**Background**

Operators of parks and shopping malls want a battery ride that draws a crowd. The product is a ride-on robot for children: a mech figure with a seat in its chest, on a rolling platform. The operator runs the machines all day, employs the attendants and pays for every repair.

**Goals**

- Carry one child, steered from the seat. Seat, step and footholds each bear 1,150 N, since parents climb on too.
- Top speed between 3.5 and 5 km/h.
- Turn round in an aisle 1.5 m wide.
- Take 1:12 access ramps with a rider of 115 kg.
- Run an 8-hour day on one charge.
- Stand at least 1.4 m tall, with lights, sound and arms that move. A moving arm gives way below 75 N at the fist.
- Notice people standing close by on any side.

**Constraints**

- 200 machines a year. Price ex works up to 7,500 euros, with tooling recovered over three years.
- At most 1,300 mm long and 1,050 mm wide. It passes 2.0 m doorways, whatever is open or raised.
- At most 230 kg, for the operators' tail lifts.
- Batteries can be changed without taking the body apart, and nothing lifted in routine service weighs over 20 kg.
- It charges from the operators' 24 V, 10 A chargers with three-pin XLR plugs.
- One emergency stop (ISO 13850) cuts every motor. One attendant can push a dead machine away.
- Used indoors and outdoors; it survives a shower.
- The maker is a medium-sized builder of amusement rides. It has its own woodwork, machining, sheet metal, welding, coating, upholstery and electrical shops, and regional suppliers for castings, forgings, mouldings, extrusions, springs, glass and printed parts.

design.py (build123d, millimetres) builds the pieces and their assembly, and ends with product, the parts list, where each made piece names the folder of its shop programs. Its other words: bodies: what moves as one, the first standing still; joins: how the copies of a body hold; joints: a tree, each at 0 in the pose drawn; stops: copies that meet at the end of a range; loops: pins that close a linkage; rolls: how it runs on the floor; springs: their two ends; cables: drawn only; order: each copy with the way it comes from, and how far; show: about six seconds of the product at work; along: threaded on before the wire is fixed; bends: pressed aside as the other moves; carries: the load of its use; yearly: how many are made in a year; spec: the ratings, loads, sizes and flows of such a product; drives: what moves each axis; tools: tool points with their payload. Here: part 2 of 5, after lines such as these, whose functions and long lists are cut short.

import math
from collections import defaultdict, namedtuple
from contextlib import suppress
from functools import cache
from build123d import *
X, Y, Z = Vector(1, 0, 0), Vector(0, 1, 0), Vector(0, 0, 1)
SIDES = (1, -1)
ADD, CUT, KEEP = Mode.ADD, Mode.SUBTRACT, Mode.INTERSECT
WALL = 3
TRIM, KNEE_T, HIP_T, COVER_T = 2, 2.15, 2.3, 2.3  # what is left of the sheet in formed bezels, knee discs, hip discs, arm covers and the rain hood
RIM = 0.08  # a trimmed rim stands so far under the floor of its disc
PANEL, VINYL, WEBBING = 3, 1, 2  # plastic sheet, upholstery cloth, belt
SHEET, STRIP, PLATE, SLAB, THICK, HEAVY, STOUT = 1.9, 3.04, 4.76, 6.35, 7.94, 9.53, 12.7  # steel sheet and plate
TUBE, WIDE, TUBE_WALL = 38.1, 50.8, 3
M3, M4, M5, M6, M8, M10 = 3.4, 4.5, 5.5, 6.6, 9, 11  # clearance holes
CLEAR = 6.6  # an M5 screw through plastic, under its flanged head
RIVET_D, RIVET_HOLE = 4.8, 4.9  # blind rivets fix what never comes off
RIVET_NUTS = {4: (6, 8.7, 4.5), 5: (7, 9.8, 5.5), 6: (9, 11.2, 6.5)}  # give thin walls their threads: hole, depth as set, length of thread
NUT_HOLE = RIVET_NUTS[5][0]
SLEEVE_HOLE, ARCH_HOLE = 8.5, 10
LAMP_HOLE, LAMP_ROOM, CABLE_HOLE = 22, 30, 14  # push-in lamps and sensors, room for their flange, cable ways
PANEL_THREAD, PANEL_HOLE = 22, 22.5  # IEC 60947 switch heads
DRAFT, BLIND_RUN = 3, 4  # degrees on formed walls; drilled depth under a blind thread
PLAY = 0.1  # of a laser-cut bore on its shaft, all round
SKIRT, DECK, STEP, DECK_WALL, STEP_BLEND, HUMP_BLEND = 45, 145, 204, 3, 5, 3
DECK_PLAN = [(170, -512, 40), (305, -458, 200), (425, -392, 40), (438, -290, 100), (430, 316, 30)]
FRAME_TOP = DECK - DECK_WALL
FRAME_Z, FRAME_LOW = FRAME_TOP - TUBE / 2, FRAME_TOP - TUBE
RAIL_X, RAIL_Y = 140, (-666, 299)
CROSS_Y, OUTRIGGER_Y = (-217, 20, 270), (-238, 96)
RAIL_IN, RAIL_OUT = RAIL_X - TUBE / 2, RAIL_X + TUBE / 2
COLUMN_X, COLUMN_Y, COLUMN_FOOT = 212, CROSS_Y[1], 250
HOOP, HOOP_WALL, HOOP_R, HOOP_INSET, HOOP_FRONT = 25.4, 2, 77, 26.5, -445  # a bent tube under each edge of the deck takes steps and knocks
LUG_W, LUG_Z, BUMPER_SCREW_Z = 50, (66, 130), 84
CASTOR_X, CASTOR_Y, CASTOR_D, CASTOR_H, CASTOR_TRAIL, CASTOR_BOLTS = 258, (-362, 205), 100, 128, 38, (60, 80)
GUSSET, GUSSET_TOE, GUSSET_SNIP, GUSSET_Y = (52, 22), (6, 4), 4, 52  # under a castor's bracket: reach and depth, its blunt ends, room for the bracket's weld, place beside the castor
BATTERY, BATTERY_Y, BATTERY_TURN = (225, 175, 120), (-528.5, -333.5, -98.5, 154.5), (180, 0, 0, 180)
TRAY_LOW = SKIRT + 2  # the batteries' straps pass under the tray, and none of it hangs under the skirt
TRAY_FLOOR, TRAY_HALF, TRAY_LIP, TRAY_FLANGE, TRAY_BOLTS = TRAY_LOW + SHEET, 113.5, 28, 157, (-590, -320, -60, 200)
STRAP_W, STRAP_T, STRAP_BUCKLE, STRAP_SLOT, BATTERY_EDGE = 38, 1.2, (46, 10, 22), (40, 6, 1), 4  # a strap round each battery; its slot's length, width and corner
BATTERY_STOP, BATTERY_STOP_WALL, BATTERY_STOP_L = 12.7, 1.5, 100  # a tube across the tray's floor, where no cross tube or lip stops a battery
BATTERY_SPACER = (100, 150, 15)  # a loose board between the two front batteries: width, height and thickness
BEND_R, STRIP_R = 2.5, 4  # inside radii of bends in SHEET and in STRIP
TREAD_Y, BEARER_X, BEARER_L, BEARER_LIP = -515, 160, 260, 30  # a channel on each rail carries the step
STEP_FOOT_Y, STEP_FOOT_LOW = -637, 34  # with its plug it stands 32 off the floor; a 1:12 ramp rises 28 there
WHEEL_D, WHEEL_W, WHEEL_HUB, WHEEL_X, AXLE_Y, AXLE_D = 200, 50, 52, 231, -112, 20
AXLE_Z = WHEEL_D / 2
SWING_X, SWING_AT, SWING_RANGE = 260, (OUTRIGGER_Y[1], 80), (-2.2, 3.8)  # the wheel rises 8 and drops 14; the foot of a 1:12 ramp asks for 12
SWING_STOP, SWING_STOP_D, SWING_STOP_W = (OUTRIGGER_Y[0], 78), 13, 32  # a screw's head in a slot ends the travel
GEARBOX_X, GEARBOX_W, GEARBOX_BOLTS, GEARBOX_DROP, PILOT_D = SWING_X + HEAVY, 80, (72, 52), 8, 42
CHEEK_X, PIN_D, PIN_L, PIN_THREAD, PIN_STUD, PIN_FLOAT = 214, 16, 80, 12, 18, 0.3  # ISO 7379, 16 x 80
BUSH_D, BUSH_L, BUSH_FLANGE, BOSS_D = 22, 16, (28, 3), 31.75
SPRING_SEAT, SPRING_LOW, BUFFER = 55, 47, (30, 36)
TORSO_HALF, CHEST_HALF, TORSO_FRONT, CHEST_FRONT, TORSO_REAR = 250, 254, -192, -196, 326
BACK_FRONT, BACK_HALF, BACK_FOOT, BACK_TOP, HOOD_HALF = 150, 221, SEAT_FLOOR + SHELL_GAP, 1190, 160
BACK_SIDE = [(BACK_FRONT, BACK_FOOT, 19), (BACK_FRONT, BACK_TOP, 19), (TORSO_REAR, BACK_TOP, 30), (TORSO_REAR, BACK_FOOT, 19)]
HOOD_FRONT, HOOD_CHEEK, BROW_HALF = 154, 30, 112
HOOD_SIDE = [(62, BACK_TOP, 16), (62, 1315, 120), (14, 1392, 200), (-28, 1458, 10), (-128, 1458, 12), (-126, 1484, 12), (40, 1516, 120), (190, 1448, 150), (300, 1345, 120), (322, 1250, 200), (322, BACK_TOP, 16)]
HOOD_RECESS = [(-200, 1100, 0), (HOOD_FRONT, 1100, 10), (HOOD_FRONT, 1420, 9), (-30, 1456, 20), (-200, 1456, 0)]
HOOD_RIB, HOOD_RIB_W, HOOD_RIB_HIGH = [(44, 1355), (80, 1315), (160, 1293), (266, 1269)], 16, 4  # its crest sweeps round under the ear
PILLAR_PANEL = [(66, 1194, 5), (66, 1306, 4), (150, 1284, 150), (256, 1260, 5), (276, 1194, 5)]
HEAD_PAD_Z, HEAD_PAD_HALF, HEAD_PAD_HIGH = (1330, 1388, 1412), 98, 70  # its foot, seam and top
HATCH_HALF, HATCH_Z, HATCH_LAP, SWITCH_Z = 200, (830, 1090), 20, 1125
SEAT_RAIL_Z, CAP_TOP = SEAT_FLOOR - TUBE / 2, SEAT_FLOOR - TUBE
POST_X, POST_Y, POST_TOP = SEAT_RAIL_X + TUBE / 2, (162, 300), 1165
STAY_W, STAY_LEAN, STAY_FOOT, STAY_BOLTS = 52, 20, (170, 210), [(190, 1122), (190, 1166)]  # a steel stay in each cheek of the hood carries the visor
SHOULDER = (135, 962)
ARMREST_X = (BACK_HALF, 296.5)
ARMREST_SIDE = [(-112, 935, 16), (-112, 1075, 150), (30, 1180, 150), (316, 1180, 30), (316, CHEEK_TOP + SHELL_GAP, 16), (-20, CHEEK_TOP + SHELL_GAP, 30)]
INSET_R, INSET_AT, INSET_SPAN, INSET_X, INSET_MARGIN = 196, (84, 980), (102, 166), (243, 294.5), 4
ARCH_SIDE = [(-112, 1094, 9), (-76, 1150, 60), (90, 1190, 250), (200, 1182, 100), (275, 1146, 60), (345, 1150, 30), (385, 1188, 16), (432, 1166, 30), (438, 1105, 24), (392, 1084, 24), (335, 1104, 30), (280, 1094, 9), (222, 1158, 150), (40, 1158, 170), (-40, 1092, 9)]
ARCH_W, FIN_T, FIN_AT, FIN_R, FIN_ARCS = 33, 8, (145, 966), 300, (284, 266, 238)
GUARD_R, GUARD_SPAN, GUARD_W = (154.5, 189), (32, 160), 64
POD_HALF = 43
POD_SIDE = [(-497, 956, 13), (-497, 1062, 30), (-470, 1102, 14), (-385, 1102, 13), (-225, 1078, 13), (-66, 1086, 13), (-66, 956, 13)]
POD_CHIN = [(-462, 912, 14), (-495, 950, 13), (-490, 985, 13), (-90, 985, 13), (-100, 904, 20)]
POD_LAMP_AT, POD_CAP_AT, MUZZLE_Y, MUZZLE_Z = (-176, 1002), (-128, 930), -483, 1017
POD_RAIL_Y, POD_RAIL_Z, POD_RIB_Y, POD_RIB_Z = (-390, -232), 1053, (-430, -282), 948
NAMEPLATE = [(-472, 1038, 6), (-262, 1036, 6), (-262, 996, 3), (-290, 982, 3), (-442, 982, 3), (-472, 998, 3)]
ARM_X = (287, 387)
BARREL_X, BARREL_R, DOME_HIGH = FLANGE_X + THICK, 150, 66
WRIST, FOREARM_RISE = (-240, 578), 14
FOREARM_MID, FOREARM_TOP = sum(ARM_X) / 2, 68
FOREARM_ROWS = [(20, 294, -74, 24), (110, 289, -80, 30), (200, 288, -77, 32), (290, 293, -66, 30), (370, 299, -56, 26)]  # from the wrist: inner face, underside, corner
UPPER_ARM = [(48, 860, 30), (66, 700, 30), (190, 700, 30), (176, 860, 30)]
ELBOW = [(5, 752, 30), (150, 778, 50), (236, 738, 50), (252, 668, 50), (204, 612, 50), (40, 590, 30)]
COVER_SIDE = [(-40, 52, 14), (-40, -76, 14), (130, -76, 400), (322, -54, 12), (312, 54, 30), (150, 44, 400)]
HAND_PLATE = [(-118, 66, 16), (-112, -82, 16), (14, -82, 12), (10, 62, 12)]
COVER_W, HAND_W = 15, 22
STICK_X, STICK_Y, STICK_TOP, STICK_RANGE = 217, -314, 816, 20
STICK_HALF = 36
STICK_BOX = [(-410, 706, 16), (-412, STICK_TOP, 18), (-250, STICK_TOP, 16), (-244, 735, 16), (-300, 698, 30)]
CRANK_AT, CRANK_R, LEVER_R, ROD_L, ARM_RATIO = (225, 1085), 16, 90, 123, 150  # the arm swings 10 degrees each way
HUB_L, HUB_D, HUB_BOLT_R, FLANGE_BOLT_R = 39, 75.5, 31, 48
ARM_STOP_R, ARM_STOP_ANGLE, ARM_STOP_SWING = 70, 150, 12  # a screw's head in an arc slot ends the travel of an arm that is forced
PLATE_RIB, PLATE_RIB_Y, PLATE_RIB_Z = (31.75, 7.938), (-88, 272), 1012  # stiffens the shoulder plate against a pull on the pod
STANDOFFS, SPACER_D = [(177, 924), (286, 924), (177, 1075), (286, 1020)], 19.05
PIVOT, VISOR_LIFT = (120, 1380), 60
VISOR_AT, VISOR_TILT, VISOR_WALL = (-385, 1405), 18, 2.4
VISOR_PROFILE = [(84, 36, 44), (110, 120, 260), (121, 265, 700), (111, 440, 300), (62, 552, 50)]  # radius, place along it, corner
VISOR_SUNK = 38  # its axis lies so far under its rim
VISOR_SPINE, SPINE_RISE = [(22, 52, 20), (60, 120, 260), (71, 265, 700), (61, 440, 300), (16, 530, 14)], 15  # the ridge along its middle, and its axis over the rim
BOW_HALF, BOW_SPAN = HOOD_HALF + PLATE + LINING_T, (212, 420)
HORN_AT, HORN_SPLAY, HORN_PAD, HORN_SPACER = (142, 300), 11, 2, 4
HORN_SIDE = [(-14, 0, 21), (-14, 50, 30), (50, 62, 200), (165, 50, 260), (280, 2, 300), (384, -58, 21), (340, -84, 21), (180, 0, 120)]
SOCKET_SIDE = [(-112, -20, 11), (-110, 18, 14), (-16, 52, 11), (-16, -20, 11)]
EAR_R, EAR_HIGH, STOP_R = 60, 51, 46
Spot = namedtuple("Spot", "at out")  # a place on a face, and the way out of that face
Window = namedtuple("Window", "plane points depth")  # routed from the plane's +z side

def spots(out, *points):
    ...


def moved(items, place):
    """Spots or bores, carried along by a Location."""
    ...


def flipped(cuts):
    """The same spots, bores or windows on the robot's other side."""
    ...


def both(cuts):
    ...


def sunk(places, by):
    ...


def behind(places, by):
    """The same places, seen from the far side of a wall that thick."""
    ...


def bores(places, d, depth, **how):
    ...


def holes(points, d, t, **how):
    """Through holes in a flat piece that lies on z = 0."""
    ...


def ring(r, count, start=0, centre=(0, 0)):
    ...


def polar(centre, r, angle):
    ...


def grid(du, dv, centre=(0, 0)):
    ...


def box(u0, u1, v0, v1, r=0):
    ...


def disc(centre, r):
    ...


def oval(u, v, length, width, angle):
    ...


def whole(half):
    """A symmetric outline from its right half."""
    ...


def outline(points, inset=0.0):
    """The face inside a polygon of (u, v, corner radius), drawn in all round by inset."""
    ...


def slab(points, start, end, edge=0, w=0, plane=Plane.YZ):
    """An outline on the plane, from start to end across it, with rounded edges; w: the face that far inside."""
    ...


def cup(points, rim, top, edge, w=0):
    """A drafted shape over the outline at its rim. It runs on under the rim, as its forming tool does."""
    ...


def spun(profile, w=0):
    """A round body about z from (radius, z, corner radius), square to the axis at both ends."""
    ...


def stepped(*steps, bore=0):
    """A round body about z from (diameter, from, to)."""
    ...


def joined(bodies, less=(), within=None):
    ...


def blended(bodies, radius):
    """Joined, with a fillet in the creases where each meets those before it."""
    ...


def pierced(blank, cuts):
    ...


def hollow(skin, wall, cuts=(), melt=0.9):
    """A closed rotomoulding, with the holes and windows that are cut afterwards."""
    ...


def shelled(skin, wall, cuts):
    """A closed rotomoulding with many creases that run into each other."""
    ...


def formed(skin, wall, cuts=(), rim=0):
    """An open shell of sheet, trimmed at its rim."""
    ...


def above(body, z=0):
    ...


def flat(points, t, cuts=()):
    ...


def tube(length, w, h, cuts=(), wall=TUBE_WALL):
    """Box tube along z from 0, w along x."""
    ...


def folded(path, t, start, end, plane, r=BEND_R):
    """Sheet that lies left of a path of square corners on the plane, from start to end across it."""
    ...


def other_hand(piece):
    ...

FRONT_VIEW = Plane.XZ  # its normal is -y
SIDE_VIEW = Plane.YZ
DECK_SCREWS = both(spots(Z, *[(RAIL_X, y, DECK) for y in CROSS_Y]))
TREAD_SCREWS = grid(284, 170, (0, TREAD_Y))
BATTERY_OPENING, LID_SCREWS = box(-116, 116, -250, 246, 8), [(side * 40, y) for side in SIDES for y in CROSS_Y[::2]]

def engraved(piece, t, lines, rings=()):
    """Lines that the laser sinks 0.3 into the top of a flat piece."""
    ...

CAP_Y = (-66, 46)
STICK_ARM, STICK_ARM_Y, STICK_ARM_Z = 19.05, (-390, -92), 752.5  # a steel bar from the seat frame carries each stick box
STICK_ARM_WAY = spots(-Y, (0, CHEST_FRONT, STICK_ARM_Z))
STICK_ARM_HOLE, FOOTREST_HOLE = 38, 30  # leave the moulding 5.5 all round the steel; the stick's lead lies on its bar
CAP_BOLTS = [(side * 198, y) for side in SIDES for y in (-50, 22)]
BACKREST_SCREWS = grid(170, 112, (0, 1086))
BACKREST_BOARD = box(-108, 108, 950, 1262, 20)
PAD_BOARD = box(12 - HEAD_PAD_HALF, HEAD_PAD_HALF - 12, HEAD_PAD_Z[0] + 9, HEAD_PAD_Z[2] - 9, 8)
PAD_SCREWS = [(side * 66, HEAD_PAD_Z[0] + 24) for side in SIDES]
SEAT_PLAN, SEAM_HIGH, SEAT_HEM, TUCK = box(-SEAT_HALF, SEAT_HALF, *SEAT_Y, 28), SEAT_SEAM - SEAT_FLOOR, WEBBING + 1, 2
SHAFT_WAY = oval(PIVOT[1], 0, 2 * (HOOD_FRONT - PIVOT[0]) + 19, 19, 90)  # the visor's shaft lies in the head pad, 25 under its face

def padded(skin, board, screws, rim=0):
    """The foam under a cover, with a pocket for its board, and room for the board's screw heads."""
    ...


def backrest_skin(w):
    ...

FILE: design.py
def make_backrest():
    return padded(backrest_skin, BACKREST_BOARD, BACKREST_SCREWS)


def make_backrest_cover():
    return formed(backrest_skin, VINYL)


@cache
def head_pad_skin(w):
    foot, seam, top = HEAD_PAD_Z
    lower = whole([(14, foot - 16, 12), (34, foot, 12), (HEAD_PAD_HALF, foot, 14), (HEAD_PAD_HALF, seam + 12, 10)])
    roll = box(8 - HEAD_PAD_HALF, HEAD_PAD_HALF - 8, seam - 20, top, 8)
    return blended([slab(lower, -30, HEAD_PAD_HIGH, 9, w, Plane.XY), slab(roll, -20, HEAD_PAD_HIGH - 8, 7, w, Plane.XY)], TUCK + w)


def head_cover_skin(w):
    """With a cuff at each end, round the visor's shaft."""
    return joined([head_pad_skin(w), slab(SHAFT_WAY, -HEAD_PAD_HALF - 12, HEAD_PAD_HALF + 12, 0, w)], within=slab(box(1200, 1500, -12, 100), -200, 200))


def make_head_pad():
    return joined([padded(head_pad_skin, PAD_BOARD, PAD_SCREWS)], [slab(SHAFT_WAY, -200, 200, 0, VINYL)])


def make_head_pad_cover():
    return joined([formed(head_cover_skin, VINYL)], within=slab(box(1200, 1500, -12, 100), -HEAD_PAD_HALF - 3, HEAD_PAD_HALF + 3))


PILLAR_RIVETS = [(96, 1280), (96, 1220), (255, 1220)]
PILLAR_CUTS = holes(PILLAR_RIVETS, RIVET_HOLE, PANEL) + [Window(Plane.XY.offset(PANEL), oval(168, 1246, 72, 10, 18), PANEL + 1)]
HATCH_SCREWS = [(side * (HATCH_HALF - HATCH_LAP / 2), z) for side in SIDES for z in (HATCH_Z[0] + 14, sum(HATCH_Z) / 2, HATCH_Z[1] - 14)]
ISOLATOR_SPOT, KEY_SPOT, STOP_SPOT, _ = SWITCH_SPOTS = spots(Y, *[(x, TORSO_REAR, SWITCH_Z) for x in (120, 40, -40, -120)])  # where the attendant walks
ARMREST_RIVETS = [(245, 924), (233, 1144)]
MOTOR_WINDOW = box(CRANK_AT[0] - 33, CRANK_AT[0] + 33, CRANK_AT[1] - 60, CRANK_AT[1] + 33, 12)
SHOULDER_WAY = (282, 1100)
STOP_AT = polar(PIVOT, STOP_R, -20)  # the screws whose heads end the visor's travel
PIVOT_RIVETS, PIVOT_HOLE = [polar(PIVOT, STOP_R, STAY_LEAN + a) for a in (90, 250, 290)], 16.5
STAY_X = HOOD_HALF - WALL - PLATE
SLIT_D, SLIT_DEEP, BACK_SLIT_W = 80, 13, 8  # the stays' slits, as a disc cutter leaves them; sealed with mastic
HOOD_SLIT_X = (STAY_X - 1.2, STAY_X + PLATE + 0.04)  # flush with the wall that the stay is riveted to
BACK_SLIT_X = (STAY_X + (PLATE - BACK_SLIT_W) / 2, STAY_X + (PLATE + BACK_SLIT_W) / 2)  # 1.6 clear on each side, for the scatter of frame and moulding
HOOD_SLIT, BACK_SLIT = [(y, BACK_TOP + SLIT_DEEP - SLIT_D / 2) for y in (162, 210)], [(y, BACK_TOP - SLIT_DEEP + SLIT_D / 2) for y in (188, 194)]
HORN_WAY = (205, 1372)


def make_pillar_panel():
    return flat(PILLAR_PANEL, PANEL, PILLAR_CUTS)


@cache
def back_skin(w):
    return slab(BACK_SIDE, -BACK_HALF, BACK_HALF, 14, w)


def rib_side(by):
    """The hood's rib, so far to one side of its crest."""
    crest = [Vector(p) for p in HOOD_RIB]
    ways = [(crest[min(k + 1, len(crest) - 1)] - crest[max(k - 1, 0)]).normalized() for k in range(len(crest))]
    return [(*tuple(at + Z.cross(way) * by)[:2], r) for at, way, r in zip(crest, ways, (HOOD_RIB_W / 2 - 0.5, 60 - by, 200 - by, HOOD_RIB_W / 2 - 0.5))]


@cache
def hood_skin(w):
    recess = slab(HOOD_RECESS, HOOD_CHEEK - HOOD_HALF, HOOD_HALF - HOOD_CHEEK, 6, -w)
    temples = [slab([(side * BROW_HALF, -200, 0), (side * BROW_HALF, -44, 14), (side * 200, -24, 0), (side * 200, -200, 0)], 1400, 1600, 0, -w, Plane.XY) for side in SIDES]
    ribs = slab(rib_side(HOOD_RIB_W / 2) + rib_side(-HOOD_RIB_W / 2)[::-1], -HOOD_HALF - HOOD_RIB_HIGH, HOOD_HALF + HOOD_RIB_HIGH, 7, w)
    return joined([slab(HOOD_SIDE, -HOOD_HALF, HOOD_HALF, 11, w), ribs], [recess, *temples])


def stay_slits(ends, sides):
    (first, z), (second, _) = ends
    return [slab(oval((first + second) / 2, z, second - first + SLIT_D, SLIT_D, 0), *sorted(side * x for x in sides)) for side in SIDES]


def on_flank(x, points, side=1):
    return spots(X * side, *[(x, y, z) for y, z in points])


HOOD_RIVETS = spots(Z, *[(x, y, BACK_TOP) for x in (-135, -45, 45, 135) for y in (180, 286)])
HOOD_WAYS = both(spots(Z, (100, 275, BACK_TOP)))
BACK_NUTS = spots(Y, *[(x, TORSO_REAR, z) for x, z in HATCH_SCREWS])
HOOD_NUTS = spots(-Y, *[(x, HOOD_FRONT, z) for x, z in PAD_SCREWS])
STANDOFF_HOLE = 23  # the back hangs on the backrest's screws, and has play round the stand-offs
BACK_CUTS = [
    Window(Plane((0, 0, BACK_FOOT), X, -Z), box(-213, 213, -POST_Y[1] - 4, 10 - BACK_FRONT, 8), 20),
    Window(Plane((0, TORSO_REAR, 0), -X, Y), box(HATCH_LAP - HATCH_HALF, HATCH_HALF - HATCH_LAP, HATCH_Z[0] + HATCH_LAP, HATCH_Z[1] - HATCH_LAP, 12), 6),
    *both([Window(SIDE_VIEW.offset(BACK_HALF), MOTOR_WINDOW, 6), *bores(on_flank(BACK_HALF, STANDOFFS), STANDOFF_HOLE, WALL),
           *bores(on_flank(BACK_HALF, ARMREST_RIVETS), RIVET_HOLE, WALL), *bores(on_flank(BACK_HALF, [SHOULDER_WAY]), 20, WALL)]),
    *bores(spots(-Y, *[(x, BACK_FRONT, z) for x, z in BACKREST_SCREWS]), CLEAR, WALL), *bores(SWITCH_SPOTS, PANEL_HOLE, WALL),
    *bores(BACK_NUTS, NUT_HOLE, WALL), *bores(HOOD_RIVETS, RIVET_HOLE, WALL), *bores(HOOD_WAYS, CABLE_HOLE, WALL)]
HOOD_CUTS = [*both([*bores(on_flank(HOOD_HALF, PILLAR_RIVETS + PIVOT_RIVETS), RIVET_HOLE, WALL), *bores(on_flank(HOOD_HALF, [PIVOT]), PIVOT_HOLE, HOOD_CHEEK), *bores(on_flank(HOOD_HALF, [STOP_AT, HORN_WAY]), 8, WALL)]),
             *bores(HOOD_NUTS, NUT_HOLE, WALL), *bores(behind(HOOD_RIVETS, 0), RIVET_HOLE, WALL), *bores(behind(HOOD_WAYS, 0), CABLE_HOLE, WALL)]


def make_back():
    return joined([hollow(back_skin, WALL, BACK_CUTS)], stay_slits(BACK_SLIT, BACK_SLIT_X))


def make_hood():
    return joined([hollow(hood_skin, WALL, HOOD_CUTS)], stay_slits(HOOD_SLIT, HOOD_SLIT_X))


# ================================================================ sticks: the right box mirrors the left one
STICK_PIVOT_Z = STICK_TOP - 10
JOYSTICK_HOLES = grid(38, 44)
STICK_FLANGE = [(u, STICK_Y + v) for u, v in JOYSTICK_HOLES]
STICK_LENS = spots(-Y, (0, -414, 760))
STICK_BUTTON = spots(X, (STICK_HALF, -278, 764))
STICK_SCREWS = on_flank(STICK_HALF, [(y, STICK_ARM_Z) for y in (-378, -315)])
JOYSTICK_NUTS = spots(Z, *[(x, y, STICK_TOP) for x, y in STICK_FLANGE])


@cache
def stick_box_skin(w):
    body = slab(STICK_BOX, -STICK_HALF, STICK_HALF, 11, w)
    nose = slab(box(-26, 26, 718, 802, 22), 380, 414, 7, w, FRONT_VIEW)
    return joined([body, nose, slab(box(-290, CHEST_FRONT, 728, 796, 8), -24, 24, 6, w)])


STICK_BOX_CUTS = [*bores(spots(Z, (0, STICK_Y, STICK_TOP)), 42, WALL), *bores(JOYSTICK_NUTS, RIVET_NUTS[4][0], WALL), *bores(both(STICK_SCREWS), SLEEVE_HOLE, WALL),
                  *bores(STICK_LENS + STICK_BUTTON, LAMP_HOLE, WALL), *bores(behind(STICK_ARM_WAY, 0), STICK_ARM_HOLE - 3, WALL)]


def make_stick_box_left():
    return hollow(stick_box_skin, WALL, STICK_BOX_CUTS)


def make_stick_box_right():
    return other_hand(make_stick_box_left())


GRIP_D, GRIP_L, GRIP_NOSE, GRIP_GROOVE, GRIP_THREAD = 19, 78, 4, (16, 2), 16
GRIP_GROOVES = range(10, 70, 6)
GRIP_Z = STICK_TOP + 12


def make_stick_grip():
    with BuildPart() as grip:
        Cylinder(GRIP_D / 2, GRIP_L, align=(Align.CENTER, Align.CENTER, Align.MIN))
        chamfer(grip.edges().sort_by(Axis.Z)[0], 0.5)
        for z in GRIP_GROOVES:
            add(stepped((GRIP_D + 2, z, z + GRIP_GROOVE[1]), bore=GRIP_GROOVE[0]), mode=CUT)
        fillet(grip.edges().filter_by(GeomType.CIRCLE).sort_by(Axis.Z)[-1], GRIP_NOSE)
        add(stepped((8, 0, GRIP_THREAD)), mode=CUT)
        add(stepped((6.8, 0, GRIP_THREAD + BLIND_RUN)), mode=CUT)
    return grip.part


# ================================================================ armrests, pods and shoulder trim
PLATE_SCREWS = [(-35, 945), (30, 1050)]
POD_WAY = (-88, 968)
POD_BLOCK, POD_BLOCK_Y, POD_BLOCK_L = (19.05, TUBE), -85, 70  # joins the tube in each pod to the shoulder plate
SPINE_Y, SPINE_TOP = (-392, -68), POD_RAIL_Z - WALL
ARCH_BOLTS = [(-62, 1122), (300, 1124), (392, 1134)]
GUARD_BOLTS = [polar(SHOULDER, sum(GUARD_R) / 2, a) for a in (75, 145)]
INSET_RIVETS = [Spot(Vector(sum(INSET_X) / 2, *polar(INSET_AT, INSET_R, a)), Vector(0, *polar((0, 0), 1, a))) for a in (INSET_SPAN[0] + INSET_MARGIN, INSET_SPAN[1] - INSET_MARGIN)]


@cache
def armrest_skin(w):
    cheek = slab(ARMREST_SIDE, ARMREST_X[0], INSET_X[0] - 1, 9, w)
    drum = joined([slab(disc(INSET_AT, INSET_R), ARMREST_X[0] + 4, ARMREST_X[1], 3.5, w)], within=slab(box(-200, 110, 960, 1300), 200, 320, 0, w))
    body = slab([ARMREST_SIDE[0], (-112, 1024, 8), (-60, 1030, 8), (70, 1180, 14), *ARMREST_SIDE[3:]], ARMREST_X[0] + 2, ARMREST_X[1], 6, w)
    lobe = slab(disc(SHOULDER, BARREL_R - 2), CHEST_HALF + PANEL + 4, ARMREST_X[1] - 1, 10, w)
    return joined([cheek, drum, body, lobe])


ARMREST_CUTS = [Window(SIDE_VIEW.offset(ARMREST_X[1]), [(92, 912, 12), (302, 912, 12), (302, 1164, 12), (160, 1164, 12), (92, 1020, 30)], 6),
                Window(SIDE_VIEW.offset(ARMREST_X[1]), box(PLATE_RIB_Y[0] - 8, 120, PLATE_RIB_Z - 10, PLATE_RIB_Z + 10, 8), 6),
                *flipped([Window(SIDE_VIEW.offset(-ARMREST_X[0]), MOTOR_WINDOW, 8)]),
                *bores(on_flank(ARMREST_X[0], STANDOFFS, -1), STANDOFF_HOLE, 6), *bores(on_flank(ARMREST_X[0], ARMREST_RIVETS, -1), RIVET_HOLE, WALL),
                *bores(on_flank(ARMREST_X[0], [SHOULDER_WAY], -1), 20, WALL), *bores(INSET_RIVETS, RIVET_HOLE, WALL),
                *bores(on_flank(ARMREST_X[1], PLATE_SCREWS), NUT_HOLE, WALL), *bores(on_flank(ARMREST_X[1], [POD_WAY]), 20, WALL),
                *bores(on_flank(ARMREST_X[1], [GUARD_BOLTS[1], ARCH_BOLTS[1]]), M8, WALL)]


def make_armrest_left():
    return hollow(armrest_skin, WALL, ARMREST_CUTS, melt=1.2)


def make_armrest_right():
    return other_hand(make_armrest_left())


INSET_T, INSET_W = 2, INSET_X[1] - INSET_X[0] - 4
INSET_ANGLE = INSET_SPAN[1] - INSET_SPAN[0]
INSET_CUTS = bores([Spot(Vector(0, *polar((0, 0), INSET_R + INSET_T, a)), Vector(0, *polar((0, 0), 1, a))) for a in (INSET_MARGIN - 90, INSET_ANGLE - INSET_MARGIN - 90)], RIVET_HOLE, INSET_T)


def make_armrest_inset():
    """A smoked strip, bent hot about x."""
    with BuildPart() as strip:
        with BuildSketch(Plane.XZ):
            with Locations((0, -INSET_R - INSET_T / 2)):
                Rectangle(INSET_W, INSET_T)
        revolve(axis=Axis.X, revolution_arc=INSET_ANGLE)
    return pierced(strip.part, INSET_CUTS)


NAMEPLATE_RIVETS = [(-462, 1018), (-272, 1016)]
POD_FACE = POD_HALF - 2
POD_RAIL_SCREWS = spots(Z, *[(0, y, POD_RAIL_Z) for y in (-372, -250)])
POD_RIB_SCREWS = spots(-Z, *[(0, y, POD_RIB_Z) for y in (-375, -337)])
POD_LAMPS = both(spots(X, (POD_HALF, *POD_LAMP_AT)))
MUZZLE, POD_CAP = spots(-Y, (0, MUZZLE_Y, MUZZLE_Z)), spots(-X, (4 - POD_FACE, *POD_CAP_AT))


@cache
def pod_skin(w):
    body = slab(POD_SIDE, -POD_FACE, POD_FACE, 12, w)
    chin = slab(POD_CHIN, 4 - POD_FACE, POD_FACE - 4, 12, w)
    boss = slab(disc(POD_LAMP_AT, 68), -POD_HALF, POD_HALF, 6, w)
    pad = slab(box(-110, -62, 948, 1080, 8), -POD_HALF, POD_HALF, 6, w)
    notches = [[(-540, 968, 0), (MUZZLE_Y, 983, 4), (MUZZLE_Y, 1050, 4), (-540, 1085, 0)], box(*POD_RAIL_Y, POD_RAIL_Z, 1200, 4), box(*POD_RIB_Y, 800, POD_RIB_Z, 4)]
    return joined([body, chin, boss, pad], [slab(n, -60, 60, 0, -w) for n in notches])


POD_CUTS = [*bores(POD_LAMPS + MUZZLE + POD_CAP, LAMP_HOLE, WALL), *bores(POD_RAIL_SCREWS, SLEEVE_HOLE, WALL), *bores(POD_RIB_SCREWS, NUT_HOLE, WALL),
            *bores(both(on_flank(POD_FACE, NAMEPLATE_RIVETS)), RIVET_HOLE, WALL),
            *flipped([Window(SIDE_VIEW.offset(POD_HALF), box(-107, -40, 955, SPINE_TOP + 4, 8), 59)])]  # lets the pod slide over its tube


def make_pod_left():
    return shelled(pod_skin, WALL, POD_CUTS)


def make_pod_right():
    return other_hand(make_pod_left())


POD_RAIL_HIGH, POD_RIB_HIGH = 41, 38


@cache
def pod_rail_skin(w):
    y0, y1, top = POD_RAIL_Y[0] + 0.5, POD_RAIL_Y[1] - 0.5, POD_RAIL_Z + POD_RAIL_HIGH
    body = slab(box(y0, y1, POD_RAIL_Z, top, 7), -POD_HALF, POD_HALF, 6, w)
    ribs = [slab(box(y - 10, y + 10, top - 16, top + 13, 8), -33, 33, 7, w) for y in (-350, -324, -298, -272)]
    return joined([body, *ribs])


@cache
def pod_rib_skin(w):
    y0, y1, low = POD_RIB_Y[0] + 0.5, POD_RIB_Y[1] - 0.5, POD_RIB_Z - POD_RIB_HIGH
    body = slab(box(y0, y1, low, POD_RIB_Z, 7), -36, 36, 6, w)
    ribs = [slab(box(y - 11, y + 11, low - 6, POD_RIB_Z - 3, 8), -POD_FACE, POD_FACE, 7, w) for y in (-394, -356, -318)]
    return joined([body, *ribs])


POD_RAIL_CUTS = bores(sunk(POD_RAIL_SCREWS, -POD_RAIL_HIGH), SLEEVE_HOLE, POD_RAIL_HIGH)
POD_RIB_CUTS = bores(sunk(POD_RIB_SCREWS, -POD_RIB_HIGH), SLEEVE_HOLE, POD_RIB_HIGH)
NAMEPLATE_CUTS = holes(NAMEPLATE_RIVETS, RIVET_HOLE, PANEL)


def make_pod_rail():
    return hollow(pod_rail_skin, WALL, POD_RAIL_CUTS)


def make_pod_ribs():
    return hollow(pod_rib_skin, WALL, POD_RIB_CUTS)


def make_nameplate():
    return flat(NAMEPLATE, PANEL, NAMEPLATE_CUTS)


@cache
def lamp_bezel_skin(w):
    return spun([(52, -12, 0), (49, 10, 6), (31, 19, 3), (26, 19, 2.5), (23, TRIM, 0.5)], w)


@cache
def muzzle_skin(w):
    return spun([(31, -12, 0), (28.5, 16, 2.6), (22.5, 16, 2.6), (20.5, TRIM, 0.5)], w)


BEZEL_CUTS = holes([(0, 0)], LAMP_HOLE + 1, TRIM)


def make_lamp_bezel():
    return formed(lamp_bezel_skin, TRIM, BEZEL_CUTS)


def make_muzzle():
    return formed(muzzle_skin, TRIM, BEZEL_CUTS)


@cache
def arch_skin(w):
    vents = [slab(oval(y, z, 22, 9, a), *sorted((x, x + way * 20)), 2, -w) for y, z, a in ((-28, 1138, 25), (6, 1152, 18), (412, 1140, 80)) for x, way in ((2.5, -1), (ARCH_W - 2.5, 1))]
    return joined([slab(ARCH_SIDE, 0, ARCH_W, 7, w)], vents)


ARCH_CUTS = bores(on_flank(ARCH_W, ARCH_BOLTS), ARCH_HOLE, ARCH_W)


def make_arch():
    """Two of them clamp each fin."""
    return hollow(arch_skin, WALL, ARCH_CUTS)


FIN_CUTS = holes(ARCH_BOLTS, ARCH_HOLE, FIN_T)
FIN_SLOTS = [(r, 48 + k * 2, 134 - k * 2) for k, r in enumerate(FIN_ARCS)]


def make_fin():
    with BuildPart() as fin:
        with BuildSketch():
            with Locations(FIN_AT):
                Circle(FIN_R)
            add(outline([(-104, 1100, 4), (-104, 1300, 0), (430, 1300, 0), (430, 1112, 8), (285, 1104, 6), (222, 1163, 150), (40, 1163, 170), (-42, 1100, 6)]), mode=KEEP)
            add(outline(box(330, 420, 1112, 1150, 8)))
            for r, start, end in FIN_SLOTS:
                SlotArc(Edge.make_circle(r, Plane((*FIN_AT, 0)), start, end), 6, mode=CUT)
        extrude(amount=FIN_T)
    return pierced(fin.part, FIN_CUTS)


@cache
def guard_skin(w):
    with BuildPart() as band:
        with BuildSketch(Plane.XY):
            add(outline(box(0, GUARD_W, *GUARD_R, 8), w))
        gap = math.degrees(w / GUARD_R[0] / 1.1)
        revolve(axis=Axis.X, revolution_arc=GUARD_SPAN[1] - GUARD_SPAN[0] - 2 * gap)
    return joined([Pos(0, *SHOULDER) * Rot(GUARD_SPAN[0] + gap, 0, 0) * band.part])


GUARD_CUTS = bores(on_flank(GUARD_W, GUARD_BOLTS), ARCH_HOLE, GUARD_W)


def make_guard():
    return hollow(guard_skin, WALL, GUARD_CUTS)


# ================================================================ arms, drawn at the middle of their swing
FOREARM = Pos(0, *WRIST) * Rot(FOREARM_RISE, 0, 0)  # y runs from the wrist to the elbow
FLANGE_BOLTS = ring(FLANGE_BOLT_R, 3, 30)
ARM_BOLTS = [(SHOULDER[0] + u, SHOULDER[1] + v) for u, v in FLANGE_BOLTS]
COVER_SCREWS = [(-54, 36), (-54, -44), (80, 0), (262, 0)]  # two in the fist, two in the forearm
SPIGOT_D = 49.5  # the wrist
ARM_WAY, ARM_STOP = polar(SHOULDER, 85, 90), polar(SHOULDER, ARM_STOP_R, ARM_STOP_ANGLE)
ARM_LAMP_SCREWS = spots(Z, *[(FOREARM_MID, y, FOREARM_TOP) for y in (74, 172)])
ARM_LED = spots(Z, (FOREARM_MID, 120, FOREARM_TOP))
ARM_LAMP_HIGH = 34
FOREARM_OUT = ARM_X[1] - 2
FIST_NUTS, FOREARM_NUTS = on_flank(FOREARM_OUT, COVER_SCREWS[:2]), on_flank(FOREARM_OUT, COVER_SCREWS[2:]) + ARM_LAMP_SCREWS


def forearm(w):
    with BuildPart() as body:
        for y, inner, low, r in FOREARM_ROWS:
            with BuildSketch(FRONT_VIEW.offset(-min(max(y, FOREARM_ROWS[0][0] + w), FOREARM_ROWS[-1][0] - w))):
                add(outline([(inner, low, r), (FOREARM_OUT, low, 20), (FOREARM_OUT, FOREARM_TOP, 20), (inner, FOREARM_TOP, r)], w))
        loft()
    return body.part


@cache
def arm_skin(w):
    barrel = slab(disc(SHOULDER, BARREL_R), BARREL_X, ARM_X[1], 14, w)
    upper = slab(UPPER_ARM, BARREL_X + 2, ARM_X[1] - 5, 22, w)
    elbow = slab(ELBOW, ARM_X[0] + 3, FOREARM_OUT - 0.5, 26, w)
    cuff = slab(box(ARM_X[0] + 2, FOREARM_OUT - 0.5, -80, FOREARM_TOP + 4, 26), -44, 0, 9, w, FRONT_VIEW)
    spigot = slab(disc((FOREARM_MID, 0), SPIGOT_D / 2), -20, 26, 6, w, FRONT_VIEW)
    return joined([barrel, upper, elbow, FOREARM * joined([forearm(w), cuff, spigot])])


ARM_SPACER_HOLE, SHAFT_WASHER_D = 19.5, 32  # the spacers run from the steel flange to their washers, so that no plastic is clamped
ARM_CUTS = [*bores(on_flank(BARREL_X, [ARM_STOP], -1), M8, WALL), *bores(on_flank(BARREL_X, ARM_BOLTS, -1) + on_flank(ARM_X[1], ARM_BOLTS), ARM_SPACER_HOLE, WALL),
            *bores(on_flank(BARREL_X, [ARM_WAY], -1), CABLE_HOLE, WALL), *bores(on_flank(ARM_X[1], [SHOULDER]), LAMP_ROOM, WALL),
            *moved(bores(FOREARM_NUTS, NUT_HOLE, WALL) + bores(ARM_LED, LAMP_ROOM, WALL), FOREARM)]


def make_arm_left():
    return hollow(arm_skin, WALL, ARM_CUTS)


def make_arm_right():
    return other_hand(make_arm_left())


@cache
def fist_skin(w):
    """Drawn along the forearm, with the wrist at y = 0."""
    palm = slab([(0, -74, 18), (0, 68, 18), (-112, 64, 24), (-108, -76, 24)], ARM_X[0] + 10, FOREARM_OUT, 14, w)
    fingers = [slab(box(tip, -40, z - 20, z + 20, 18), ARM_X[0], FOREARM_OUT - 5, 16, w) for z, tip in ((42, -144), (7, -150), (-28, -146), (-61, -134))]
    thumb = slab([(-12, 40, 16), (-20, 84, 24), (-124, 88, 16), (-122, 50, 16)], ARM_X[0] + 3, FOREARM_MID + 20, 15, w)
    return joined([palm, *fingers, thumb])


FIST_CUTS = bores(spots(Y, (FOREARM_MID, 0, 0)), SPIGOT_D + 0.5, WALL) + bores(FIST_NUTS, NUT_HOLE, WALL)


def make_fist_left():
    return shelled(fist_skin, WALL, FIST_CUTS)


def make_fist_right():
    return other_hand(make_fist_left())


@cache
def arm_cover_skin(w):
    """Drawn as seen from the side, with its rim on z = 0."""
    return joined([cup(COVER_SIDE, 0, COVER_W, 6.5, w), cup(HAND_PLATE, 0, HAND_W, 8, w)])


ARM_COVER_SPOTS = spots(Z, *[(u, v, high) for (u, v), high in zip(COVER_SCREWS, (HAND_W, HAND_W, COVER_W, COVER_W))])
ARM_COVER_CUTS = bores(ARM_COVER_SPOTS, SLEEVE_HOLE, COVER_T)


def make_arm_cover_left():
    return formed(arm_cover_skin, COVER_T, ARM_COVER_CUTS, RIM)


def make_arm_cover_right():
    return other_hand(make_arm_cover_left())


@cache
def arm_lamp_skin(w):
    top = FOREARM_TOP + ARM_LAMP_HIGH
    hump = slab([(45, top - 70, 22), (45, top, 22), (222, top, 36), (240, top - 70, 22)], FOREARM_MID - 34, FOREARM_MID + 34, 20, w)
    return joined([hump], [slab(box(0, 300, -100, FOREARM_TOP), 200, 400, 0, -w)])


ARM_LAMP_CUTS = bores(sunk(ARM_LAMP_SCREWS, -ARM_LAMP_HIGH), SLEEVE_HOLE, ARM_LAMP_HIGH) + bores(behind(ARM_LED, 0), LAMP_HOLE, WALL)


def make_arm_lamp():
    return hollow(arm_lamp_skin, WALL, ARM_LAMP_CUTS)


BADGE_R, BADGE_RINGS, BADGE_SCREWS = 90, (62, 86), ring(75, 4, 45)


@cache
def dome_skin(w):
    body = spun([(146, 0, 10), (159, 24, 30), (140, 56, 40), (104, DOME_HIGH, 40)], w)
    crease = Pos(128, 0, 68.5) * Rot(0, 25, 0) * slab(oval(0, 0, 76, 14, 0), -12, 12, 6, -w, Plane.XY)
    return joined([body], [Rot(0, 0, a) * crease for a in (15, 60, 120, 165, 195, 240, 300, 345)])

BADGE_NUTS = spots(Z, *[(u, v, DOME_HIGH) for u, v in BADGE_SCREWS])
DOME_CUTS = [*bores(spots(Z, *[(u, v, DOME_HIGH) for u, v in FLANGE_BOLTS]), SHAFT_WASHER_D + 2, WALL), *bores(BADGE_NUTS, RIVET_NUTS[4][0], WALL),
             *bores(spots(-Z, *FLANGE_BOLTS), ARM_SPACER_HOLE, WALL), *bores(spots(-Z, (0, 0, 0)), LAMP_HOLE, WALL)]
BADGE_CUTS = holes(BADGE_SCREWS, M4, PANEL)


def make_dome():
    return hollow(dome_skin, WALL, DOME_CUTS)


def make_dome_badge():
    return engraved(flat(disc((0, 0), BADGE_R), PANEL, BADGE_CUTS), PANEL, [], BADGE_RINGS)


# ================================================================ visor: drawn with its rim on z = 0
VISOR = Pos(0, *VISOR_AT) * Rot(VISOR_TILT, 0, 0)
HORN = {side: Pos(side * HORN_AT[0], HORN_AT[1], HORN_SPACER) * Rot(0, 0, -side * HORN_SPLAY) for side in SIDES}
HORN_SCREWS, SOCKET_SCREWS = spots(-Z, (0, 12, 0), (0, 78, 0)), spots(-Z, (0, -62, 0), (0, -34, 0))
HORN_LED = spots(-Z, (0, 142, 0))
BOW_SCREWS = [(s.at.X, s.at.Y) for s in both(moved(HORN_SCREWS + SOCKET_SCREWS, HORN[1]))]
BOW_PIVOT = (VISOR.inverse() * Pos(0, *PIVOT)).position


@cache
def visor_skin(w):
    bubble = Pos(0, 0, -VISOR_SUNK) * Rot(-90, 0, 0) * spun(VISOR_PROFILE, w)
    ledge = cup(box(-166, 166, BOW_SPAN[0] + 4, BOW_SPAN[1], 12), 0, VISOR_WALL, VISOR_WALL + 0.5, w)
    spine = Pos(0, 0, SPINE_RISE) * Rot(-90, 0, 0) * spun(VISOR_SPINE, w)
    return joined([bubble, ledge, spine], [slab(box(-300, 300, -100, 700), -200, -12, plane=Plane.XY)])


VISOR_CUTS = holes(BOW_SCREWS, SLEEVE_HOLE, VISOR_WALL)


def make_visor():
    return formed(visor_skin, VISOR_WALL, VISOR_CUTS)


@cache
def horn_skin(w):
    return slab(HORN_SIDE, -25, 25, 13, w)


HORN_CUTS = bores(HORN_SCREWS, NUT_HOLE, WALL) + bores(HORN_LED, LAMP_HOLE, WALL)
INSERT_HOLE, INSERT_L = 6, 8  # heat-set, M5


def make_horn():
    return hollow(horn_skin, WALL, HORN_CUTS)


def make_horn_pad():
    """Rubber between horn and visor, squeezed by a fifth when the horn sits on its spacers"""
    screws = [(0, s.at.Y) for s in SOCKET_SCREWS + HORN_SCREWS]
    return flat(box(-9, 9, screws[0][1] - 9, screws[-1][1] + 9, 9), HORN_PAD, holes(screws, SLEEVE_HOLE, HORN_PAD))


def make_horn_socket():
    return pierced(above(slab(SOCKET_SIDE, -14, 14, 7)), bores(SOCKET_SCREWS, INSERT_HOLE, INSERT_L + 6))


BOW_BEND = STRIP_R + STRIP
BOW_GAP = box(-104, 104, BOW_SPAN[0] - 30, BOW_SPAN[1] - 36, 20)
BOW_LEG = [(BOW_SPAN[0], -BOW_BEND, 0), (BOW_SPAN[1], -BOW_BEND, 0), (BOW_SPAN[1], -24, 6), (BOW_PIVOT.Y + 30, -80, 100), (BOW_PIVOT.Y + 66, BOW_PIVOT.Z + 10, 50),
           (BOW_PIVOT.Y + 42, BOW_PIVOT.Z - 58, 45), (BOW_PIVOT.Y - 50, BOW_PIVOT.Z - 58, 45), (BOW_PIVOT.Y - 56, BOW_PIVOT.Z + 40, 40), (BOW_PIVOT.Y + 8, BOW_PIVOT.Z + 66, 12),
           (BOW_PIVOT.Y - 14, -72, 40), (BOW_SPAN[1] - 50, -26, 30), (BOW_SPAN[0], -26, 8)]
BOW_CUTS = bores(spots(Z, *BOW_SCREWS), M5, STRIP)
STOP_D, PIVOT_BORE = 8.5, 10.3  # the head of an M5 screw; runs on a shoulder of 10


def bow_leg():
    """The flat of a leg, with the pivot hole and the arc slot that ends the visor's travel."""
    start = math.degrees(math.atan2(STOP_AT[1] - PIVOT[1], STOP_AT[0] - PIVOT[0])) - VISOR_TILT
    with BuildSketch() as leg:
        add(outline(BOW_LEG))
        with Locations((BOW_PIVOT.Y, BOW_PIVOT.Z)):
            Circle(PIVOT_BORE / 2, mode=CUT)
        SlotArc(Edge.make_circle(STOP_R, Plane((BOW_PIVOT.Y, BOW_PIVOT.Z, 0)), start + 0.6, start + VISOR_LIFT - 0.6), STOP_D + 1, mode=CUT)
    return leg.sketch


def make_visor_bow():
    """Its cut edges are brushed 0.2 to 0.5 before folding; they are drawn square"""
    with BuildPart() as bow:
        add(folded([(-BOW_HALF, -BOW_BEND - 1), (-BOW_HALF, -STRIP), (BOW_HALF, -STRIP), (BOW_HALF, -BOW_BEND - 1)], STRIP, -BOW_SPAN[1], -BOW_SPAN[0], FRONT_VIEW, STRIP_R))
        for x in (BOW_HALF, -BOW_HALF - STRIP):
            with BuildSketch(SIDE_VIEW.offset(x)):
                add(bow_leg())
            extrude(amount=STRIP)
        add(slab(BOW_GAP, -5, 1, plane=Plane.XY), mode=CUT)
    return pierced(bow.part, BOW_CUTS)


@cache
def ear_skin(w):
    return spun([(EAR_R, 0, 6), (EAR_R, 30, 7), (EAR_R - 9, 34, 3), (EAR_R - 11, EAR_HIGH, 10)], w)


EAR_HOLE = 25
EAR_CUTS = bores(spots(Z, (0, 0, EAR_HIGH)), EAR_HOLE, WALL) + bores(spots(-Z, (0, 0, 0)), M10, WALL)


def make_ear():
    return hollow(ear_skin, WALL, EAR_CUTS)


EAR_CAP_D, EAR_CAP_T, EAR_STEM_L = 64, 6, 8
EAR_NECK, EAR_BARB_D = (EAR_HOLE - 0.2, 3.15), EAR_HOLE + 0.8


def make_ear_cap():
    """Its barb snaps into the ear's key hole, and is prised out with a blade."""
    with BuildPart() as cap:
        add(stepped((EAR_CAP_D, 0, EAR_CAP_T), (EAR_NECK[0], -EAR_NECK[1], 0), (EAR_BARB_D, -EAR_STEM_L, -EAR_NECK[1])))
        chamfer(cap.edges().sort_by(Axis.Z)[-1], 2)
        chamfer(cap.edges().sort_by(Axis.Z)[0], 1)
    return cap.part


# ================================================================ base frame
def along_x(x, y, z):
    return Plane((x, y, z), Y, X).location


def along_y(x, y, z):
    return Plane((x, y, z), Z, Y).location


def beside(x, side, t):
    """The place of a flat piece, drawn as seen from the side, that lies outward of x."""
    return SIDE_VIEW.offset(x if side > 0 else -x - t).location


def hoop_corners():
    """The hoop runs out from the rail, round inside the skirt, and back to the rail."""
    plan = [Vector(p[:2]) for p in DECK_PLAN[1:]] + [Vector(0, DECK_PLAN[-1][1])]
    runs = [Axis((0, HOOP_FRONT, 0), X)] + [Axis(a + Z.cross(b - a).normalized() * HOOP_INSET, b - a) for a, b in zip(plan, plan[1:])]
    corners = [first.intersect(second) for first, second in zip(runs, runs[1:])]
    return [Vector(RAIL_OUT, HOOP_FRONT), *corners, Vector(RAIL_OUT, corners[-1].Y)]


HOOP_CORNERS = hoop_corners()
HOOP_SLANT = (HOOP_CORNERS[4].X - HOOP_CORNERS[3].X) / (HOOP_CORNERS[4].Y - HOOP_CORNERS[3].Y)
OUTRIGGER_L = [HOOP_CORNERS[3].X + (y - HOOP_CORNERS[3].Y) * HOOP_SLANT - HOOP / 2 - RAIL_OUT for y in OUTRIGGER_Y]
RAIL_L, CROSS_L, COLUMN_FOOT_L = RAIL_Y[1] - RAIL_Y[0], 2 * RAIL_IN, COLUMN_FOOT - RAIL_OUT
COLUMN_L = CAP_TOP - STOUT - FRAME_TOP
STEP_EYE, RAIL_WAY = (spots(X, (RAIL_OUT, y, FRAME_Z)) for y in (-562, -482))
TRAY_SCREWS = spots(-Z, *[(RAIL_X, y, FRAME_LOW) for y in TRAY_BOLTS])
RAIL_CUTS = moved(bores(STEP_EYE + RAIL_WAY, LAMP_HOLE, TUBE) + bores(sunk(DECK_SCREWS[:3], DECK_WALL), NUT_HOLE, TUBE_WALL) + bores(TRAY_SCREWS, RIVET_NUTS[6][0], TUBE_WALL),
                  along_y(RAIL_X, RAIL_Y[0], FRAME_Z).inverse())
VENT = bores(spots(-Y, (0, -TUBE / 2, 60)), 5, TUBE_WALL)  # lets the welding gas out
COLUMN_CUTS = bores(spots(-Y, (0, -WIDE / 2, 60)), 5, TUBE_WALL)
LID_NUTS = spots(Z, *[(x, y, FRAME_TOP) for x, y in LID_SCREWS])
CROSS_CUTS = VENT + bores(spots(Y, *[(0, TUBE / 2, RAIL_IN + x) for x, _ in LID_SCREWS[::2]]), NUT_HOLE, TUBE_WALL)
LOOM_BOX, LOOM_BOX_X, LOOM_BOX_HOLES = (58, 30), 206, [(-36, 0), (36, 0)]
LOOM_BOX_NUTS = spots(-Z, *[(LOOM_BOX_X + u, COLUMN_Y, FRAME_LOW) for u, _ in LOOM_BOX_HOLES])
COLUMN_FOOT_CUTS = bores(spots(-Y, *[(0, -TUBE / 2, LOOM_BOX_X - RAIL_OUT + u) for u, _ in LOOM_BOX_HOLES]), NUT_HOLE, TUBE_WALL)


def make_rail():
    return tube(RAIL_L, TUBE, TUBE, RAIL_CUTS)


def make_cross_tube():
    return tube(CROSS_L, WIDE, TUBE, CROSS_CUTS)


def make_nose_tube():
    """Stands behind the sign, ahead of the batteries."""
    return tube(CROSS_L, TUBE, TUBE, VENT)


def make_step_foot():
    """Catches the machine when a load on the step's front edge makes it nod."""
    return tube(FRAME_LOW - STEP_FOOT_LOW, TUBE, TUBE)


def outrigger(length):
    """Its outer end is mitred to the hoop."""
    with BuildPart() as piece:
        add(tube(length + 1, TUBE, TUBE))
        split(bisect_by=Plane((0, 0, length), z_dir=(-HOOP_SLANT, 0, 1)), keep=Keep.BOTTOM)
    return piece.part


def make_outrigger():
    return outrigger(OUTRIGGER_L[0])


def make_rear_outrigger():
    return outrigger(OUTRIGGER_L[1])


def make_column_foot():
    return tube(COLUMN_FOOT_L, WIDE, TUBE, COLUMN_FOOT_CUTS)


def make_hoop():
    """Turned over, it serves the other side."""
    with BuildPart() as hoop:
        with BuildLine():
            FilletPolyline(*HOOP_CORNERS, radius=HOOP_R)
        with BuildSketch(Plane(HOOP_CORNERS[0], Y, X)):
            RectangleRounded(HOOP, HOOP, 1.5 * HOOP_WALL)
            RectangleRounded(HOOP - 2 * HOOP_WALL, HOOP - 2 * HOOP_WALL, 0.5 * HOOP_WALL, mode=CUT)
        sweep()
    return hoop.part


def make_bumper_lug():
    """Hangs from the hoop and lies on the inside of the skirt; the bumper's screw passes both."""
    low, top = (z - BUMPER_SCREW_Z for z in LUG_Z)
    return flat(whole([(LUG_W / 2, low, 10), (LUG_W / 2, top, 0)]), SLAB, holes([(0, 0)], CLEAR, SLAB))


def make_column():
    return tube(COLUMN_L, WIDE, WIDE, COLUMN_CUTS)


COLUMN_CAP_CUTS = holes(grid(2 * (COLUMN_X - CAP_BOLTS[0][0]), CAP_BOLTS[1][1] - CAP_BOLTS[0][1], (0, (CAP_BOLTS[0][1] + CAP_BOLTS[1][1]) / 2)), 8, STOUT, tap=True)


def make_column_cap():
    return flat(box(-WIDE / 2, WIDE / 2, *CAP_Y, 3), STOUT, COLUMN_CAP_CUTS)


CASTOR_SCREWS = grid(*CASTOR_BOLTS)
CASTOR_BRACKET_CUTS = holes(CASTOR_SCREWS, 8, HEAVY, tap=True)


def make_castor_bracket():
    return flat([(RAIL_OUT - CASTOR_X, -66, 0), (45, -53, 12), (45, 53, 12), (RAIL_OUT - CASTOR_X, 66, 0)], HEAVY, CASTOR_BRACKET_CUTS)


def make_castor_gusset():
    """Props a castor's bracket on the lower corner of the rail"""
    reach, deep = GUSSET
    return flat([(0, -deep, 0), (GUSSET_TOE[0], -deep, 0), (reach, -GUSSET_TOE[1], 0), (reach, 0, 0), (GUSSET_SNIP, 0, 0), (0, -GUSSET_SNIP, 0)], SLAB)


TRAY_Y, TRAY_END = (BATTERY_Y[0] - BATTERY[1] / 2 - 1, BATTERY_Y[-1] + BATTERY[1] / 2 + 1), 100  # its length inside, half the width of its end lips
TRAY_SECTION = [(-TRAY_FLANGE, FRAME_LOW - SHEET), (-TRAY_HALF - SHEET, FRAME_LOW - SHEET), (-TRAY_HALF - SHEET, TRAY_LOW)]
TRAY_SECTION += [(-x, z) for x, z in reversed(TRAY_SECTION)]
TRAY_ENDS = [(TRAY_Y[0] - SHEET, TRAY_FLOOR + TRAY_LIP), (TRAY_Y[0] - SHEET, TRAY_LOW), (TRAY_Y[1] + SHEET, TRAY_LOW), (TRAY_Y[1] + SHEET, TRAY_FLOOR + TRAY_LIP)]
TRAY_WAY, TRAY_WAY_D = (56, 75), 16  # the two main leads leave through its sides
TRAY_DRAINS, DRAIN_D = [(side * 60, y) for side in SIDES for y in (-431, -217, 20)], 8
STRAP_SLOTS = [y + end * BATTERY[1] / 2 for y in BATTERY_Y for end in (-1, 1)]  # the first and the last part the end lips
BATTERY_STOP_Y = [y - (BATTERY_Y[1] - BATTERY_Y[0]) / 2 for y in BATTERY_Y[1::2]]


def strap_slot(y0, y1):
    length, width, corner = STRAP_SLOT
    return box(-length / 2, length / 2, y0 - width / 2, y1 + width / 2, corner)


def make_battery_tray():
    """Its cut edges are brushed 0.2 to 0.5 before folding; they are drawn square"""
    sides = folded(TRAY_SECTION, SHEET, BEND_R - TRAY_Y[1], -TRAY_Y[0] - BEND_R, FRONT_VIEW)
    ends = folded(TRAY_ENDS, SHEET, -TRAY_END, TRAY_END, SIDE_VIEW)
    cuts = both(bores(behind(TRAY_SCREWS, 0), M6, SHEET) + bores(on_flank(TRAY_HALF + SHEET, [TRAY_WAY]), TRAY_WAY_D, SHEET))
    cuts += [Window(Plane.XY.offset(TRAY_FLOOR + TRAY_LIP), strap_slot(y, y), TRAY_LIP + SHEET + 1) for y in STRAP_SLOTS]
    return pierced(joined([sides, ends]), cuts + bores(spots(Z, *[(x, y, TRAY_FLOOR) for x, y in TRAY_DRAINS]), DRAIN_D, SHEET))


def make_battery_stop():
    """Keeps the rear battery off the main leads"""
    return tube(BATTERY_STOP_L, BATTERY_STOP, BATTERY_STOP, wall=BATTERY_STOP_WALL)


def make_battery_spacer():
    """Stands loose between the two front batteries, under the tread plate; without it the second one slides forward and lifts out"""
    wide, high, t = BATTERY_SPACER
    return flat(box(-wide / 2, wide / 2, 0, high, 5), t)


BEARER_TOP = STEP - DECK_WALL
BEARER_SECTION = [(BEARER_X - BEARER_LIP, FRAME_TOP), (BEARER_X, FRAME_TOP), (BEARER_X, BEARER_TOP), (BEARER_X - BEARER_LIP, BEARER_TOP)]
TREAD_NUTS = spots(Z, *[(x, y, BEARER_TOP) for x, y in TREAD_SCREWS])


def make_tread_bearer():
    return pierced(folded(BEARER_SECTION, STRIP, -BEARER_L / 2, BEARER_L / 2, FRONT_VIEW, STRIP_R), bores(moved(TREAD_NUTS[:2], Pos(0, -TREAD_Y, 0)), NUT_HOLE, STRIP))


# ================================================================ wheel drives: z runs outward along each shaft
OUTER_CHEEK_X, BOSS_X = CHEEK_X + HEAVY + PIN_L - THICK, CHEEK_X + HEAVY + PIN_FLOAT + BUSH_FLANGE[1]
BOSS_L = OUTER_CHEEK_X - PIN_FLOAT - BUSH_FLANGE[1] - BOSS_X
CHEEK = [(SWING_AT[0] - TUBE / 2, FRAME_LOW, 0), *box(SWING_AT[0] - TUBE / 2, SWING_AT[0] + TUBE / 2, SWING_AT[1] - TUBE / 2, 0, TUBE / 2)[:2], (SWING_AT[0] + TUBE / 2, FRAME_LOW, 0)]
INNER_CHEEK_CUTS, OUTER_CHEEK_CUTS = holes([SWING_AT], PIN_THREAD, HEAVY, tap=True), holes([SWING_AT], PIN_D + PLAY, THICK, ream=True)
GEARBOX_SCREWS = grid(*GEARBOX_BOLTS, (AXLE_Y, AXLE_Z - GEARBOX_DROP))
SWING_ARM = [(-250, 67, 10), (-250, 89, 10), (-212, 89, 10), (-166, 130, 12), (-58, 130, 30), (40, 102, 60), (118, 102, 22), (118, 58, 22), (-160, SPRING_LOW, 0), (-224, SPRING_LOW, 6)]
SWING_ARM_CUTS = holes(GEARBOX_SCREWS + [SWING_STOP], 8, HEAVY, tap=True) + holes([(AXLE_Y, AXLE_Z)], PILOT_D + 2 * PLAY, HEAVY) + holes([SWING_AT], BOSS_D + 2 * PLAY, HEAVY)
SWING_ARM_HOLD = [(-185, 78), (40, SWING_AT[1])]  # holes on its neutral line, by which it is screwed down to have its edges broken
SPRING_SEAT_CUTS = holes([(0, 0)], 8, SLAB, tap=True)
AXLE_START, AXLE_SEAT, AXLE_THREAD = WHEEL_X - WHEEL_HUB / 2 + 0.5, WHEEL_X + WHEEL_HUB / 2, 19  # the gearmotor's own output shaft
